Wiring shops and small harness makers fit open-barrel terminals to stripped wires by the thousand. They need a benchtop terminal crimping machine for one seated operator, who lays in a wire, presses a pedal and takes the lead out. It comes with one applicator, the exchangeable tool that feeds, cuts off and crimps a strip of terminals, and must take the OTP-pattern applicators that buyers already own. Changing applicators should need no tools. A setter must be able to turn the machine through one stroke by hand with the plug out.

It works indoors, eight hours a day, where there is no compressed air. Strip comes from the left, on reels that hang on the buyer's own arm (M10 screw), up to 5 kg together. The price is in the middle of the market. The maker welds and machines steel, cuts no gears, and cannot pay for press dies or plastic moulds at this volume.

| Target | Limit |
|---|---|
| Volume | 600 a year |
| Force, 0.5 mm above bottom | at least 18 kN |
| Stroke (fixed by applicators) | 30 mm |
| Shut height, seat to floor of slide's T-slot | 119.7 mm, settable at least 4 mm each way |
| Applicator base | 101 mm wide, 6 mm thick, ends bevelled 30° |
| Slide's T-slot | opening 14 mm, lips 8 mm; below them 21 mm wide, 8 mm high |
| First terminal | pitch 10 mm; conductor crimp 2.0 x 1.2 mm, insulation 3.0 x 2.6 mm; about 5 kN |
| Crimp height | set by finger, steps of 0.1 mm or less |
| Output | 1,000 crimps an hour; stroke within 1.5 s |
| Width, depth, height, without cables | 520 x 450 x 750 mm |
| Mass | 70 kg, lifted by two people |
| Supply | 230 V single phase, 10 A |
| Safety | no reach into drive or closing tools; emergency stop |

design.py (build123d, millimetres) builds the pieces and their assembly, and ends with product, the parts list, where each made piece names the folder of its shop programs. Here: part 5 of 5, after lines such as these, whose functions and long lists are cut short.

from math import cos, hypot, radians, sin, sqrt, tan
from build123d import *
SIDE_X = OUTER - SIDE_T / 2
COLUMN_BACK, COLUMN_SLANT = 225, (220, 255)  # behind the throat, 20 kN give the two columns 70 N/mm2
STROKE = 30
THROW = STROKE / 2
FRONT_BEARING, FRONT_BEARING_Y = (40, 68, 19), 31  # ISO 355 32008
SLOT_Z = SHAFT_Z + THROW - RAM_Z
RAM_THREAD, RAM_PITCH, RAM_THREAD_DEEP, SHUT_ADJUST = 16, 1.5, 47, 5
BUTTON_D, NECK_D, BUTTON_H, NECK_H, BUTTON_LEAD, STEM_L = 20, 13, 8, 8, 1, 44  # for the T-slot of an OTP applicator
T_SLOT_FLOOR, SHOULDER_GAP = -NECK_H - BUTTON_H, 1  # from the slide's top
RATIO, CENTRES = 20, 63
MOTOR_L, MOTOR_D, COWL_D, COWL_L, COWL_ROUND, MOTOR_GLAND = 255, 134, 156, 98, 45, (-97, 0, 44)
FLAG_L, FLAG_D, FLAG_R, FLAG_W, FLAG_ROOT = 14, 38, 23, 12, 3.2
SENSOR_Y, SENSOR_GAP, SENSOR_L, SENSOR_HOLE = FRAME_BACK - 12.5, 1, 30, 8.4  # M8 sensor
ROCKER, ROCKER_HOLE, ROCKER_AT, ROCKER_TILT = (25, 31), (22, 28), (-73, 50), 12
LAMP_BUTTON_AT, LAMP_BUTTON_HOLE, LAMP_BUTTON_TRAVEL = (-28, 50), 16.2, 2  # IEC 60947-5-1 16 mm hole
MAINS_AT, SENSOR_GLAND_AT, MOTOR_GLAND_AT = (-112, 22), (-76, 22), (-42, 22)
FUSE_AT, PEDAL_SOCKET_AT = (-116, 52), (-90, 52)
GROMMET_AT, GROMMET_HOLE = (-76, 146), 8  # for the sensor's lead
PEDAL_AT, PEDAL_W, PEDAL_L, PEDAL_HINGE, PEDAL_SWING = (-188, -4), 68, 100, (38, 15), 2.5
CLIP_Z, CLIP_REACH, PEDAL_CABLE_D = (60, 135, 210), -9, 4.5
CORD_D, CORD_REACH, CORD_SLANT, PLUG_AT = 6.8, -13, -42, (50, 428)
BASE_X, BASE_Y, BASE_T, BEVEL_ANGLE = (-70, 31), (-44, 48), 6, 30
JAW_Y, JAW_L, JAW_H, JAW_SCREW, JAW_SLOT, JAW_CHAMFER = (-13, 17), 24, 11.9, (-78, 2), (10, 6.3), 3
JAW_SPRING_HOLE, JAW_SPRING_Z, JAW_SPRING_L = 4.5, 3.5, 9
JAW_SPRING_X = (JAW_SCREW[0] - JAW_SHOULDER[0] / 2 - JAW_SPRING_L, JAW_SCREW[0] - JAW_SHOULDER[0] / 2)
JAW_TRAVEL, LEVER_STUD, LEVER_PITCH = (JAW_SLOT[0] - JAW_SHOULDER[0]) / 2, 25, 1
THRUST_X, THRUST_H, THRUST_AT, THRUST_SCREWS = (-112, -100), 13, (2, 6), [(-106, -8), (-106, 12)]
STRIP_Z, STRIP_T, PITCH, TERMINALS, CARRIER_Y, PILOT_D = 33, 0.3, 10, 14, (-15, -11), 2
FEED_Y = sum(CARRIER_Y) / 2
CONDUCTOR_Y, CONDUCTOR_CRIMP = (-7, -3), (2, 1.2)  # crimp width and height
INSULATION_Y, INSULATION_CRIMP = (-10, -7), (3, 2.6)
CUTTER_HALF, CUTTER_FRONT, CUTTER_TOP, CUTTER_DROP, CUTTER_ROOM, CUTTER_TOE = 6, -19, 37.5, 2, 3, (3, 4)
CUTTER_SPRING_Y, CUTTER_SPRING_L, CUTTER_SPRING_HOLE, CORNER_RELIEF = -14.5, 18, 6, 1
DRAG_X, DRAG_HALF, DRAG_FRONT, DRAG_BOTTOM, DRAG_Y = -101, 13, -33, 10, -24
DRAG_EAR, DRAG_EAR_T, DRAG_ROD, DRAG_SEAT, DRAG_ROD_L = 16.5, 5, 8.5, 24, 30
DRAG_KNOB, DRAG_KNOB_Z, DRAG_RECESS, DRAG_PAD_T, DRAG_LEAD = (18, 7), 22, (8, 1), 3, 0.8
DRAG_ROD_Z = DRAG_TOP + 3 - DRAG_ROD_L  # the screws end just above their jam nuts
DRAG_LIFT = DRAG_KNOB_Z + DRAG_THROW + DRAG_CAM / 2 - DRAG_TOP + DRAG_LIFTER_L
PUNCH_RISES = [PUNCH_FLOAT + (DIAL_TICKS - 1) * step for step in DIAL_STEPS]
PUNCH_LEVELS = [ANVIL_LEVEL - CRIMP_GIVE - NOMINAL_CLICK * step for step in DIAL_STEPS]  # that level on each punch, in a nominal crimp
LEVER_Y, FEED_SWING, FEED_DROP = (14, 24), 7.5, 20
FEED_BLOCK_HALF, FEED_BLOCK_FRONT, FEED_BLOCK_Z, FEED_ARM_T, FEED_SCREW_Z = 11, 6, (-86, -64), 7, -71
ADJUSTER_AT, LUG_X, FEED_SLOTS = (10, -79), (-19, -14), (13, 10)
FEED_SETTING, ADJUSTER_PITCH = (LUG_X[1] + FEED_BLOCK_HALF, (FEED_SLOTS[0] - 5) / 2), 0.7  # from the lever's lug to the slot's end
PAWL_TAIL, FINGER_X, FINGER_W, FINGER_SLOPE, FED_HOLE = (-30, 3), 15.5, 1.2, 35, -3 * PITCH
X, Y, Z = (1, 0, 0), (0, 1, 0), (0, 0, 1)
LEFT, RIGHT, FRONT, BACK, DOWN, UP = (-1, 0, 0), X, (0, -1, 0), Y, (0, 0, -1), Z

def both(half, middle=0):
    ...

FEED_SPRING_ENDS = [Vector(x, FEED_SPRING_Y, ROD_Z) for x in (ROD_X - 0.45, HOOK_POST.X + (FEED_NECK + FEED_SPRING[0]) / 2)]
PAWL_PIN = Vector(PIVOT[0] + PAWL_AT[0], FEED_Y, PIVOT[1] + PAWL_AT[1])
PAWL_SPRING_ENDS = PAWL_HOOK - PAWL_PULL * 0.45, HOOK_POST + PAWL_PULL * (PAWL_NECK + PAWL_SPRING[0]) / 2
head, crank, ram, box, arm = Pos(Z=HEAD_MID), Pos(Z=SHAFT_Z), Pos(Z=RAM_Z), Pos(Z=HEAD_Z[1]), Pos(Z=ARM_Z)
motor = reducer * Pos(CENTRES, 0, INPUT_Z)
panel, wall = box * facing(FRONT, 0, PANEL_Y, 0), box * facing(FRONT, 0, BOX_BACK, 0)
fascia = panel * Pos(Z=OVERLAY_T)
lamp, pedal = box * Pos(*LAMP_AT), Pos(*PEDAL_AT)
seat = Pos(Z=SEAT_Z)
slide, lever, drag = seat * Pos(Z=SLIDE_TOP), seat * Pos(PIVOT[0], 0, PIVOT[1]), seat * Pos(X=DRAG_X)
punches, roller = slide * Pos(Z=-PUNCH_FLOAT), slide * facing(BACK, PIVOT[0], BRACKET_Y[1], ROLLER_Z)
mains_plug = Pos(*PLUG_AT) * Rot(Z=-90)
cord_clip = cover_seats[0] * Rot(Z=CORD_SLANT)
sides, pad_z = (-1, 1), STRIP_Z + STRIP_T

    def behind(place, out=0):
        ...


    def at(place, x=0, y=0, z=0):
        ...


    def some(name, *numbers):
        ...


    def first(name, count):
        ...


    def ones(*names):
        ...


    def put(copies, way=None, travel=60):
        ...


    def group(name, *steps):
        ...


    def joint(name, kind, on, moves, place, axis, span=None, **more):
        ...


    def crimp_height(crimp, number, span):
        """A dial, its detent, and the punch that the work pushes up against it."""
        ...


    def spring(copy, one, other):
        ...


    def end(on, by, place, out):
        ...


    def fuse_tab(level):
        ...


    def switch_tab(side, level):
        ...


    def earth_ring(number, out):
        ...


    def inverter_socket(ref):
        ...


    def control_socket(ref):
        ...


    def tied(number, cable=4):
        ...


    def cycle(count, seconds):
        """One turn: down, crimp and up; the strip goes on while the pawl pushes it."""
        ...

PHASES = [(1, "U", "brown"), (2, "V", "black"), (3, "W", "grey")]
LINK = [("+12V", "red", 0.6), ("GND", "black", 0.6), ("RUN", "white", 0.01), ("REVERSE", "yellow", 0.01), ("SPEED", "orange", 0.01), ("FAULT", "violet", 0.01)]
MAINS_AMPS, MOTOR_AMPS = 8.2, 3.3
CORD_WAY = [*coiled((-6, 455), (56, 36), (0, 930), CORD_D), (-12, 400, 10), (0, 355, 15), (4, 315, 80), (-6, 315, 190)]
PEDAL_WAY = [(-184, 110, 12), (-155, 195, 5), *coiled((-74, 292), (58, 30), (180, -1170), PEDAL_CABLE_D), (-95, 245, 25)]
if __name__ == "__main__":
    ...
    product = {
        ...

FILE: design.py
        "joins": [
            *[[plate, other, "weld"] for plate in ones("Left side plate", "Right side plate") for other in ones("Foot plate", "Bed", "Bed rib")],  # MAG fillets
            ["Bed rib-1", "Bed-1", "weld"],
            *[[copy, "Head block-1", "press"] for copy in first("Head dowel", 2) + ones("Front bearing cup", "Rear bearing cup")],
            *[[dowel, plate, "press"] for dowel, plate in zip(first("Head dowel", 2), ones("Left side plate", "Right side plate"))],
            ["Front bearing cone-1", "Crankshaft-1", "press"],
            ["Needle bearing-1", "Crank block-1", "press"],
            *[[nipple, other, "press"] for nipple, other in zip(first("Grease nipple", 6), 2 * ones("Left gib") + 2 * ones("Right gib") + ones("Head block", "Ram"))],
            ["Circlip-1", "Head block-1", "snap"],
            ["Grommet-1", "Top guard-1", "snap"],
            *[[plug, plate, "press"] for plug, plate in zip(first("Blanking plug", 2), ones("Left side plate", "Right side plate"))],
            ["Warning plate-1", "Ram-1", "glue"],
            *[[foot, "Foot plate-1", "glue"] for foot in first("Rubber foot", 4)],
            *[[copy, "Front panel-1", "press"] for copy in first("Clinch nut", 2) + first("Control standoff", 6)],  # these and the next are clinched
            *[[copy, "Box chassis-1", "press"] for copy in some("Clinch nut", 3, 4, 5, 6, 7, 8, 9) + first("Inverter standoff", 6) + first("Panel stud", 2)],
            *[[stud, other, "weld"] for stud, other in zip(first("Earth stud", 6), 4 * ones("Box chassis") + ones("Front panel", "Hood"))],  # before coating
            ["Finger guard-1", "Box chassis-1", "weld"],  # three spots, before coating
            *[[mount, other, "glue"] for mount, other in zip(first("Tie mount", 5), ones("Left side plate") + 3 * ones("Box chassis") + ones("Top guard"))],
            ["Panel overlay-1", "Front panel-1", "glue"],
            ["Keypad plate-1", "Panel overlay-1", "glue"],
            ["Counter window-1", "Panel overlay-1", "glue"],
            ["Mains switch-1", "Front panel-1", "snap"],
            *[[key, "Control board-1", "solder"] for key in first("Key switch", 6)],
            *[[copy, "Inverter board-1", "solder"] for copy in ones("Power module", "Bridge rectifier")],
            ["Spring post-1", "Feed lever-1", "press"],
            ["Pawl pin-1", "Pawl holder-1", "press"],
            *[[copy, "Applicator plate-1", "press"] for copy in first("Plate pin", 5)],
            *[[copy, "Applicator body-1", "press"] for copy in first("Track pin", 2)],
            ["Cable tie-1", "Spring rod-1", "tie"],
        ],
        "joints": [
            joint("crank", "hinge", "frame", "crank", at(crank, y=FRONT_BEARING_Y), Y),
            joint("rotor", "hinge", "frame", "rotor", at(motor), Z),
            joint("ram", "slide", "frame", "ram", at(ram), Z, (-STROKE, 0)),
            joint("crank block", "slide", "ram", "crank block", at(ram, z=SLOT_Z), X, both(THROW)),
            # The range is the press's, about the OTP shut height: as they are set, this applicator's tools meet 0.4 below the middle
            joint("shut height", "screw", "ram", "ram head", at(ram), Z, both(360 * SHUT_ADJUST / RAM_PITCH), pitch=RAM_PITCH,
                  holds_by=ones("Ram clamp", "Ram head")),
            joint("slide", "slide", "frame", "slide", at(slide), Z, (-STROKE, SHUT_ADJUST)),
            joint("roller", "hinge", "slide", "roller", at(roller), Y),
            *crimp_height("conductor", 1, CONDUCTOR_Y),
            *crimp_height("insulation", 2, INSULATION_Y),
            joint("feed", "hinge", "frame", "feed lever", at(lever, y=LEVER_Y[0]), Y, (0, FEED_SWING)),
            # The adjuster pushes the slackened block on, and a finger pushes it back; the block's screw then holds the setting
            joint("feed setting", "screw", "feed lever", "feed adjuster", at(lever, LUG_X[1], *ADJUSTER_AT), X,
                  [360 * travel / ADJUSTER_PITCH for travel in (LUG_X[0] + FEED_BLOCK_HALF - 1, FEED_SETTING[1])], pitch=ADJUSTER_PITCH, comes_out=True,
                  holds_by=ones("Feed adjuster", "Feed block")),
            joint("feed block", "slide", "feed lever", "feed block", at(lever, 0, LEVER_Y[0], FEED_SCREW_Z), X, FEED_SETTING,
                  holds_by=ones("Slot washer", "Feed block")),
            joint("pawl", "hinge", "feed block", "pawl", at(seat, *PAWL_PIN), Y, (-12, 1)),
            joint("strip", "slide", "frame", "strip", at(seat, FED_HOLE, FEED_Y, STRIP_Z), X, (0, TERMINALS * PITCH), comes_out=True,
                  holds_by=ones("Drag pad", "Terminal strip")),
            joint("cutter", "slide", "frame", "cutter", at(seat, 0, CUTTER_SPRING_Y, STRIP_Z), Z, (-CUTTER_ROOM, 0)),
            joint("drag release", "hinge", "frame", "drag knob", at(drag, 0, DRAG_FRONT, DRAG_KNOB_Z), Y),
            joint("drag", "slide", "frame", "drag pad", at(drag, 0, DRAG_Y, pad_z), Z, (0, DRAG_LIFT)),
            joint("clamp", "screw", "frame", "clamping lever", at(seat, THRUST_X[1], *THRUST_AT), LEFT,
                  (0, 360 * (BASE_X[0] - JAW_L - THRUST_X[0] + 1) / LEVER_PITCH), pitch=LEVER_PITCH, comes_out=True, holds_by=ones("Clamping lever", "Clamp jaw")),
            joint("jaw", "slide", "frame", "jaw", at(seat, *JAW_SCREW, THRUST_AT[1]), LEFT, (0, JAW_TRAVEL),
                  after={"clamp": 360 * JAW_TRAVEL / LEVER_PITCH}, holds_by=ones("Clamping lever", "Clamp jaw")),
            # The pedal keeps no setting: its own spring lifts it
            joint("pedal", "hinge", "frame", "treadle", at(pedal, 0, *PEDAL_HINGE), X, (0, PEDAL_SWING), holds_by=ones("Pedal base", "Pedal treadle")),
            joint("mains switch", "hinge", "frame", "rocker", at(fascia, *ROCKER_AT), X, (-2 * ROCKER_TILT, 0), holds_by=ones("Mains switch", "Mains rocker")),
            joint("lamp switch", "slide", "frame", "button", at(fascia, *LAMP_BUTTON_AT), Y, (0, LAMP_BUTTON_TRAVEL), holds_by=ones("Lamp switch", "Lamp button")),
        ],
        "stops": [
            {"joint": "shut height", "at": 360 * SHUT_ADJUST / RAM_PITCH, "between": ones("Ram head", "Ram")},
            *[{"joint": f"{crimp.lower()} punch", "at": rise, "between": ones(f"{crimp} punch", other)}
              for crimp, top in zip(("Conductor", "Insulation"), PUNCH_RISES) for rise, other in ((0, "Punch sleeve"), (top, f"{crimp} dial"))],
            {"joint": "jaw", "at": 0, "between": ones("Clamp jaw", "Applicator base")},
            {"joint": "jaw", "at": JAW_TRAVEL, "between": ones("Clamp jaw", "Jaw screw")},
            {"joint": "cutter", "at": 0, "between": ones("Floating cutter", "Cutter housing")},
            {"joint": "cutter", "at": -CUTTER_ROOM, "between": ones("Floating cutter", "Applicator base")},
        ],
        "loops": [{"between": ["crank block", "crank"], "at": at(crank, z=THROW), "axis": Y},
                  {"between": ["slide", "ram head"], "type": "slot", "at": at(slide, z=-NECK_H / 2), "axis": X, "along": Y}],  # a button in a T-slot
        "couples": [{"follows": "rotor", "drive": "crank", "ratio": RATIO, "between": ones("Reducer worm", "Reducer wheel"), "unit": True}],
        "followers": [
            {"joint": "feed", "between": ones("Feed lever", "Cam roller"), "toward": 1},
            {"joint": "feed block", "between": ones("Feed block", "Feed adjuster"), "pushed": True},
            {"joint": "pawl", "between": ones("Feed finger", "Terminal strip"), "toward": 1},
            {"joint": "cutter", "between": ones("Floating cutter", "Punch cover", "Cutter housing"), "toward": 1},
            {"joint": "drag", "between": ones("Drag lifting screw", "Drag knob"), "toward": -1},
            {"joint": "conductor detent", "between": ["Plunger ball-1", "Conductor dial-1"], "toward": -1},
            {"joint": "insulation detent", "between": ["Plunger ball-2", "Insulation dial-1"], "toward": -1},
        ],
        "bends": [ones("Terminal strip", tool) for tool in ("Floating cutter", "Conductor punch", "Insulation punch")],
        "springs": [
            spring("Feed spring-1", ["frame", at(seat, *FEED_SPRING_ENDS[0])], ["feed lever", at(seat, *FEED_SPRING_ENDS[1])]),
            spring("Pawl spring-1", ["pawl", at(seat, *PAWL_SPRING_ENDS[0])], ["feed lever", at(seat, *PAWL_SPRING_ENDS[1])]),
            spring("Cutter spring-1", ["frame", at(seat, 0, CUTTER_SPRING_Y, BASE_T)], ["cutter", at(seat, 0, CUTTER_SPRING_Y, BASE_T + CUTTER_SPRING_L)]),
            spring("Jaw spring-1", *[[body, at(seat, x, JAW_SCREW[1], JAW_SPRING_Z)] for body, x in zip(("jaw", "frame"), JAW_SPRING_X)]),
            *[spring(copy, ["drag pad", at(drag, x, DRAG_Y, DRAG_ROD_Z)], ["frame", at(drag, x, DRAG_Y, DRAG_SEAT)])
              for copy, x in zip(first("Drag spring", 2), both(DRAG_ROD))],
        ],
        # 5.1 N m x 20 x 0.79; up to 50 Hz the inverter gives 1.8 times that through the crimp. The worm box bears 135 N m steadily: a crimp
        # that builds up to 20 kN over the last 1 takes 65, and the whole 20 kN at 0.5 above the bottom take 110 for a moment.
        # The speed is that of 75 Hz, where the rotor's momentum makes up for the lower torque
        "drives": [{"joint": "crank", "by": ones("Motor case", "Motor shaft"), "rated": 80, "peak": 144, "speed": 630, "brake": False}],
        "tools": [{"on": "Conductor punch-1", "at": at(punches, 0, sum(CONDUCTOR_Y) / 2, PUNCH_LEVELS[0] + CONDUCTOR_CRIMP[1]), "payload_kg": 0}],
        "harnesses": [
            {"name": "Mains cord", "after": "Panel nut-1",
             "ends": {"plug": end("Mains plug-1", "mould", at(mains_plug, z=11), BACK),
                      "strip": {"by": "strip", "at": at(wall, *MAINS_AT, 20), "along": FRONT},
                      "fuse": fuse_tab(-1), "neutral": switch_tab(1, -1), "earth": earth_ring(1, LEFT)},
             "holds": {"gland": {"by": "Power gland-1", "at": at(behind(MAINS_AT, 15)), "along": Y},
                       "clip": {"by": "Cord clip-1", "at": at(cord_clip, CORD_REACH, 0, CORD_D / 2 + 1), "along": list(cord_clip.y_axis.direction),
                                "after": "Cord clip-1"}},
             "runs": [["plug", 1140, *CORD_WAY, "clip", 325, (-92, 305, 350), (-110, 220, 394), "gland", 35, "strip"],
                      {"via": ["strip", 58, "fuse"], "cover": "sleeve"},
                      {"via": ["strip", 68, "neutral"], "cover": "sleeve"},
                      ["strip", 150, at(box, -90, 5, 12), at(box, -35, 15, 12), "earth"]],
             "cables": [{"kind": "3x1.0 cable", "d": CORD_D, "from": "plug", "to": "strip",
                         "cores": [["L", "1", "1", "brown", MAINS_AMPS], ["N", "2", "2", "blue", MAINS_AMPS], ["PE", "3", "3", "green-yellow", 0]]}],
             "wires": [["L", "strip.1", "fuse.1", "1.0 mm2 brown", MAINS_AMPS], ["N", "strip.2", "neutral.1", "1.0 mm2 blue", MAINS_AMPS],
                       ["PE", "strip.3", "earth.1", "1.0 mm2 green-yellow"]]},
            {"name": "Fuse link", "after": "Panel nut-1",
             "ends": {"fuse": fuse_tab(1), "live": switch_tab(-1, -1)},
             "runs": [["fuse", 55, "live"]],
             "wires": [["L_FUSED", "fuse.1", "live.1", "1.0 mm2 brown", MAINS_AMPS]]},
            {"name": "Inverter supply", "after": "Panel nut-1",
             "ends": {"live": switch_tab(-1, 1), "neutral": switch_tab(1, 1), "inverter": inverter_socket("J1")},
             "runs": [["live", 95, "inverter"], ["neutral", 80, "inverter"]],
             "wires": [["AC_L", "live.1", "inverter.1", "1.0 mm2 brown", MAINS_AMPS], ["AC_N", "neutral.1", "inverter.2", "1.0 mm2 blue", MAINS_AMPS]]},
            {"name": "Motor cable", "after": "Panel nut-1",
             "ends": {"motor": end("Motor case-1", "lead", at(motor, *MOTOR_GLAND), DOWN),
                      "strip": {"by": "strip", "at": at(wall, *MOTOR_GLAND_AT, 20), "along": FRONT},
                      "inverter": inverter_socket("J2") | {"fitted_in_place": True}, "earth": earth_ring(2, UP)},
             "holds": {"gland": {"by": "Power gland-2", "at": at(behind(MOTOR_GLAND_AT, 15)), "along": Y}, "guard": tied(5, CORD_D)},
             "runs": [["motor", 138, "guard", 97, "gland", 35, "strip"], ["strip", 80, "inverter"], ["strip", 105, "earth"]],
             "cables": [{"kind": "4x0.75 cable", "d": CORD_D, "from": "motor", "to": "strip",
                         "cores": [*[[net, str(k), str(k), colour, MOTOR_AMPS] for k, net, colour in PHASES], ["PE", "4", "4", "green-yellow", 0]]}],
             "wires": [*[[net, f"strip.{k}", f"inverter.{k}", f"0.75 mm2 {colour}", MOTOR_AMPS] for k, net, colour in PHASES],
                       ["PE", "strip.4", "earth.1", "0.75 mm2 green-yellow"]]},
            {"name": "Panel earth", "after": "Panel nut-1",
             "ends": {"chassis": earth_ring(3, UP), "panel": earth_ring(5, DOWN)},
             "runs": [["chassis", 130, "panel"]],
             "wires": [["PE", "chassis.1", "panel.1", "1.0 mm2 green-yellow"]]},
            {"name": "Hood earth", "after": "Panel nut-1",  # long enough to lift the hood clear; its far end goes on with the hood
             "ends": {"chassis": earth_ring(4, RIGHT), "hood": earth_ring(6, UP)},
             "runs": [["chassis", 270, at(box, 110, 30, 40), at(box, 120, 25, 140), at(box, 122, 0, 140), "hood"]],
             "wires": [["PE", "chassis.1", "hood.1", "1.0 mm2 green-yellow"]]},
            {"name": "Board link", "after": "Panel nut-1",
             "ends": {"inverter": inverter_socket("J3"), "control": control_socket("J1")},
             "runs": [{"via": ["inverter", 95, "control"], "cover": "sleeve"}],
             "wires": [[net, f"inverter.{k}", f"control.{k}", f"AWG24 {colour}", amps] for k, (net, colour, amps) in enumerate(LINK, 1)]},
            {"name": "Sensor lead", "after": "Panel nut-1",
             "ends": {"sensor": end("Proximity sensor-1", "lead", at(crank, -FLAG_R - SENSOR_GAP - SENSOR_L - 1, SENSOR_Y), LEFT),
                      "control": control_socket("J2") | {"fitted_in_place": True}},
             "holds": {"gland": {"by": "Sensor gland-1", "at": at(behind(SENSOR_GLAND_AT, 12)), "along": Y}, "frame": tied(1), "floor": tied(2)},
             "runs": [["sensor", 50, "frame", 125, at(box, *GROMMET_AT), (-76, 120, 395), "gland", 95, "floor", 85, "control"]],
             "cables": [{"kind": "3x0.14 cable", "d": 3.4, "from": "sensor", "to": "control",
                         "cores": [["+12V", "1", "1", "brown", 0.02], ["TOP", "2", "2", "black", 0.01], ["GND", "3", "3", "blue", 0.02]]}]},
            {"name": "Pedal cable",
             "ends": {"pedal": end("Pedal base-1", "lead", at(pedal, 0, PEDAL_L / 2 + 6, PEDAL_HINGE[1]), BACK),
                      "plug": end("Pedal socket-1", "M12 2", at(behind(PEDAL_SOCKET_AT, 32)), BACK) | {"drawn": "Pedal plug-1"}},  # a GX12 plug
             "holds": {f"clip{k}": {"by": f"Cable clip-{k}", "at": (CLIP_REACH - SIDE_X, COLUMN_BACK + PEDAL_CABLE_D / 2 + 1, z), "along": Z}
                       for k, z in enumerate(CLIP_Z, 1)},
             "runs": [["pedal", 1360, *PEDAL_WAY, "clip1", 76, "clip2", 76, "clip3", 328, (-103, 222, 312), (-96, 190, 405), "plug"]],
             "cables": [{"kind": "2x0.34 white cable", "d": PEDAL_CABLE_D, "from": "pedal", "to": "plug",
                         "cores": [["PEDAL", "1", "1", "white", 0.01], ["GND", "2", "2", "black", 0.01]]}]},
            {"name": "Pedal input", "after": "Panel nut-1",
             "ends": {"socket": end("Pedal socket-1", "solder", at(wall, *PEDAL_SOCKET_AT, 10), FRONT), "control": control_socket("J3")},
             "holds": {"wall": tied(3)},
             "runs": [["socket", 50, "wall", 100, "control"]],
             "wires": [["PEDAL", "socket.1", "control.1", "AWG24 white", 0.01], ["GND", "socket.2", "control.2", "AWG24 black", 0.01]]},
            {"name": "Lamp wires", "after": "Panel nut-1",
             "ends": {"lamp": end("Lamp neck-1", "lead", at(lamp, z=8), UP), "control": control_socket("J4") | {"fitted_in_place": True},
                      "button": end("Lamp switch-1", "solder", at(fascia, *LAMP_BUTTON_AT, -28), BACK) | {"row": Z, "pitch": 6}},
             "holds": {"floor": tied(4)},
             "runs": [["lamp", 75, "control"], ["button", 100, "floor", 105, "control"]],
             "wires": [["+12V", "control.1", "button.1", "AWG24 red", 0.25], ["LAMP", "control.2", "button.2", "AWG24 yellow", 0.25],
                       ["LAMP", "control.3", "lamp.1", "AWG24 red", 0.25], ["GND", "control.4", "lamp.2", "AWG24 black", 0.25]]},
        ],
        # Screws on motor, crank, ram, slide and feed get medium thread locker, as do the head's dowels; power module and rectifier sit on thermal paste
        "order": [
            put("Bed-1"),
            put("Bed rib-1", DOWN),
            put("Left side plate-1", LEFT),
            put("Right side plate-1", RIGHT),
            put("Foot plate-1", DOWN),
            put(first("Rubber foot", 4), DOWN, 10),
            put("Tie mount-1", RIGHT, 20),
            put("Applicator plate-1", UP),
            put(first("Plate screw", 4) + ones("Fixed lug", "Thrust block"), UP),
            put(first("Plate pin", 5) + first("Lug screw", 2) + first("Thrust block screw", 2), UP),
            group("jaw", put("Clamp jaw-1"), put("Jaw spring-1", RIGHT)),
            put("@jaw", UP),
            put("Jaw screw-1", UP),
            put("Clamping lever-1", LEFT),
            group("head",
                  put("Head block-1"),
                  put("Circlip-1", BACK),
                  put("Grease nipple-5", DOWN),
                  put(ones("Front bearing cup", "Front bearing cone"), FRONT),
                  put("Bearing shield-1", FRONT),
                  put("Crankshaft-1", FRONT, 310),
                  put(ones("Rear bearing cup", "Rear bearing cone"), BACK, 260),
                  put("Rear bearing shield-1", BACK, 240),
                  put("Tab washer-1", BACK, 240),
                  put("Locknut-1", BACK, 240),  # it sets the bearings, and a tab is then bent into its slot
                  put("Sensor flag-1", BACK, 140),
                  put("Flag set screw-1", RIGHT, 15),
                  put("Shaft key-1", UP)),
            put("@head", FRONT, 340),
            put(some("Head dowel", 1) + some("Head screw", 1, 2, 3, 4), LEFT),
            put(some("Head dowel", 2) + some("Head screw", 5, 6, 7, 8), RIGHT),
            group("drive",
                  put(ones("Reducer case", "Reducer wheel", "Reducer worm")),
                  put(ones("Motor case", "Motor shaft"), UP),
                  {"put": some("Motor bolt", 1, 3), "path": [(0, 0, -17), (0, -50, 0)]},
                  {"put": some("Motor bolt", 2, 4), "path": [(0, 0, -17), (0, 50, 0)]}),
            put("Torque plate-1", BACK, 130),
            put(first("Torque plate screw", 4), BACK),  # a spanner tightens them from the side, once the worm box has centred the plate
            put("@drive", BACK, 160),
            group("sensor",
                  put("Sensor bracket-1"),
                  put("Proximity sensor-1", LEFT),
                  put("Sensor nut-1", RIGHT, 30),
                  put("Sensor nut-2", LEFT, 30)),
            put("@sensor", UP, 120),
            put(first("Reducer washer", 2), FRONT, 30),
            {"put": some("Reducer screw", 1, 3), "path": [(0, -45, 0), (0, 0, -100)]},
            {"put": some("Reducer screw", 2, 4), "path": [(0, -45, 0), (0, 0, 50)]},
            put("Shaft cover-1", BACK),
            put("Shaft cover screw-2", BACK),
            group("top guard", put("Top guard-1"), put(["Grommet-1", "Tie mount-5"], UP)),
            {"put": ["@top guard"], "path": [(0, 0, 5), (0, -220, 0)]},
            put(first("Guard screw", 4), UP, 15),
            group("block", put("Crank block-1"), put("Needle bearing-1", FRONT)),
            put("@block", FRONT),
            group("ram",
                  put("Ram-1"),
                  put(["Grease nipple-6", "Ram head-1"], DOWN),
                  put(ones("Ram clamp", "Warning plate"), FRONT),
                  put(first("Ram clamp screw", 2), FRONT)),
            put("@ram", FRONT),
            put(ones("Left gib", "Right gib"), FRONT),
            put(first("Gib screw", 4), FRONT),
            put(some("Grease nipple", 1, 2), LEFT),
            put(some("Grease nipple", 3, 4) + first("Gib set screw", 2), RIGHT),
            put(first("Gib jam nut", 2), RIGHT),

            group("inverter", put("Inverter board-1"), put(ones("Power module", "Bridge rectifier"), BACK)),
            group("chassis",
                  put("Box chassis-1"),
                  put("Finger guard-1", DOWN),
                  put(first("Earth stud", 4), FRONT),
                  put(some("Clinch nut", 3, 4) + first("Panel stud", 2), DOWN, 12),
                  put(some("Clinch nut", 5, 6), RIGHT, 8),
                  put(some("Clinch nut", 7, 8), LEFT, 8),
                  put(first("Inverter standoff", 6) + some("Clinch nut", 9), BACK),
                  put(first("Power gland", 2) + ones("Sensor gland", "Fuse holder", "Pedal socket", "Heat sink"), BACK),
                  put(first("Power gland nut", 2) + first("Bush nut", 2) + first("Heat sink screw", 4) + ones("Sensor gland nut"), FRONT, 45),
                  put(first("Earth nut", 4) + some("Tie mount", 3), FRONT),
                  put(some("Tie mount", 2, 4), UP, 20),
                  put("@inverter", FRONT, 100),
                  put(first("Inverter board screw", 6) + first("Power module screw", 2) + ones("Rectifier screw"), FRONT)),
            {"put": ["@chassis"], "path": [(0, 0, STROKE), (0, -130, 0)]},
            put(first("Chassis washer", 4), UP, 20),
            put(first("Chassis screw", 4), UP, 20),
            put(ones("Lamp neck", "Lamp head"), DOWN, 20),
            put("Lamp nut-1", UP, 20),
            group("controller", put("Control board-1"), put(first("Key switch", 6), FRONT)),
            group("panel",
                  put("Front panel-1"),
                  put("Earth stud-5", BACK),
                  put(first("Clinch nut", 2), DOWN, 12),
                  put(first("Control standoff", 6), FRONT),
                  put("Earth nut-5", BACK),
                  put("Panel overlay-1", FRONT),
                  put("Counter window-1", BACK),
                  put("Keypad plate-1", FRONT),
                  put(ones("Mains switch", "Mains rocker"), FRONT),
                  put(ones("Lamp switch", "Lamp button"), FRONT),
                  put("Lamp switch nut-1", BACK),
                  put("@controller", BACK),
                  put(first("Control board screw", 6), BACK)),
            {"put": ["@panel"], "path": [(0, 0, 8), (0, -60, 0)]},
            put(first("Panel nut", 2), UP, 15),
            put(first("Earth washer", 4), FRONT, 15),
            put(some("Earth nut", 7, 8, 9, 10), FRONT, 15),
            put("Earth washer-5", BACK, 15),
            put("Earth nut-11", BACK, 15),
            {"put": ["Bottom guard-1"], "path": [(0, 0, -100), (0, -260, 0)]},
            put(some("Guard screw", 5, 6) + some("Blanking plug", 2), RIGHT, 20),
            put(some("Guard screw", 7, 8) + some("Blanking plug", 1), LEFT, 20),
            put(first("Cable clip", 3) + ones("Cord clip", "Pedal plug"), BACK),
            put(first("Clip screw", 3) + ones("Shaft cover screw"), BACK),
            group("hood", put("Hood-1"), *[put(copy, LEFT) for copy in ("Earth stud-6", "Earth nut-6", "Earth washer-6", "Earth nut-12")]),
            put("@hood", UP, 200),
            put(first("Hood screw", 4), UP),
            put(some("Hood screw", 5, 6), LEFT),
            put(some("Hood screw", 7, 8), RIGHT),

            group("roller arm",
                  put("Roller bracket-1"),
                  put(ones("Roller stud", "Cam roller"), BACK),
                  put("Roller nut-1", FRONT)),

            group("slide",
                  put("Slide-1"),
                  put(ones("Conductor dial", "Punch spacer"), FRONT),
                  put("Conductor punch-1", DOWN),
                  put("Insulation dial-1", FRONT),
                  put("Insulation punch-1", DOWN),
                  put("Punch sleeve-1", FRONT),
                  put("Punch cover-1", FRONT),
                  put("Punch washer-1", FRONT),
                  put("Punch screw-1", FRONT),
                  *[put(some("Spring plunger", n) + some("Plunger ball", n), RIGHT) for n in (1, 2)],
                  put("@roller arm", LEFT),
                  put("Roller bracket screw-1", LEFT)),
            group("pawl",
                  put("Pawl-1"),
                  put("Feed finger-1", DOWN),
                  put(ones("Finger screw", "Pawl holder"), UP),
                  put("Pawl pin-1", FRONT),
                  put("Feed block-1", UP),
                  put("Pawl holder screw-1", UP)),
            group("feed",
                  put("Feed lever-1"),
                  put("Spring post-1", FRONT),
                  put("@pawl", FRONT),
                  put("Slot washer-1", FRONT),
                  put("Feed block screw-1", FRONT),
                  put("Feed adjuster-1", LEFT, 20)),
            group("drag",
                  put("Drag housing-1"),
                  put("Drag knob-1", FRONT),
                  put("Drag pad-1", UP),
                  put("Drag lifting screw-1", UP),
                  put(first("Drag spring", 2), DOWN),
                  put(first("Drag screw", 2), DOWN),
                  put(first("Drag nut", 2), UP)),
            group("outrigger", put("Spring rod-1"), put("Spring rod nut-1", RIGHT)),
            group("applicator",
                  put("Applicator body-1"),
                  put("Applicator base-1", DOWN),
                  put(first("Base screw", 3), DOWN),
                  put(first("Track pin", 2), UP),
                  put("@outrigger", LEFT),
                  put("Conductor anvil-1", FRONT),
                  put("Insulation anvil-1", FRONT),
                  put("Cutter spring-1", FRONT),
                  {"put": ["Floating cutter-1"], "path": [(0, 0, 18), (0, -40, 0)]},
                  put("Cutter housing-1", FRONT),
                  put(first("Anvil screw", 2) + ones("Track"), FRONT, 70),
                  put(first("Track screw", 2), UP, 18),
                  put(ones("Track rail", "Track cover"), LEFT, 120),
                  put("@drag", FRONT),
                  put(first("Rail screw", 4) + first("Drag housing screw", 2), FRONT),
                  put("Entry lip-1", LEFT),
                  put(first("Lip washer", 2), UP, 15),
                  put(first("Cover screw", 3), UP, 15),
                  put(ones("Wire stop", "Scrap guide"), RIGHT),
                  put(first("Wire stop screw", 2) + first("Scrap guide screw", 2), RIGHT),
                  {"put": ["@feed"], "path": [(0, 0, 6), (0, -60, 0)]},
                  put("Lever pivot-1", FRONT),
                  put("Pivot nut-1", BACK),
                  put("@slide", FRONT),
                  put(first("Keeper plate", 2), FRONT),
                  put(first("Keeper screw", 4), FRONT),
                  {"put": ["Feed spring-1"], "in_place": "threaded"},  # both springs are stretched and hooked on
                  {"put": ["Pawl spring-1"], "in_place": "threaded"},
                  {"put": ["Cable tie-1"], "in_place": "tied"}),
            put("@applicator", FRONT, 130),
            {"put": ["Terminal strip-1"], "in_place": "threaded"},

            put("Arm bracket-1", LEFT),
            put(first("Arm bracket screw", 2) + ones("Post holder"), LEFT),
            put("Guide arm-1", LEFT),
            put(first("Arm screw", 2), BACK),
            put("Reel post-1", UP),
            put("Post set screw-1", LEFT),
            put("Guide angle-1", FRONT),
            put(first("Guide angle screw", 2), BACK),
            put("Strip guide-1", LEFT),
            put(first("Guide screw", 2), LEFT),
            put(ones("Pedal base", "Pedal treadle"), FRONT),
            put("Mains plug-1", BACK),
        ],
        "show": [
            {"move": {"mains switch": -2 * ROCKER_TILT, "lamp switch": LAMP_BUTTON_TRAVEL}, "seconds": 0.4},
            {"light": True, "seconds": 0.3},
            {"move": {"pedal": PEDAL_SWING}, "seconds": 0.3},
            *cycle(1, 2.8),
            {"move": {"pedal": 0}, "seconds": 0.3},
            {"move": {"pedal": PEDAL_SWING}, "seconds": 0.3},
            *cycle(2, 1.4),
            {"move": {"pedal": 0}, "seconds": 0.3},
        ],
        "spec": {
            "grams": 54500,
            "size": [None, None, 640],
            "volts": 230,
            "watts": 750,
            # The 20 kN act in the last 0.5 of the travel only, on the drive's peak torque; the terminal drawn takes 5 kN
            "work": [{"drive": "crank", "by": "motor", "out": "ram", "travel": STROKE, "newtons": 20000, "rated": 80000}],
            "loads": [{"on": "Applicator base-1", "newtons": 20000, "way": DOWN, "at": at(seat, z=BASE_T)},
                      {"on": "Ram head-1", "newtons": 20000, "way": UP, "at": at(slide, z=T_SLOT_FLOOR)}],
            "mates": [["Motor case-1", "IEC 80 B14 motor"], ["Reducer case-1", "IEC 80 B14 input"], ["Torque plate-1", "worm box 063 drive"],
                      ["Crankshaft-1", "keyed shaft 25"], ["Proximity sensor-1", "sensor M8"]],
        },
    }
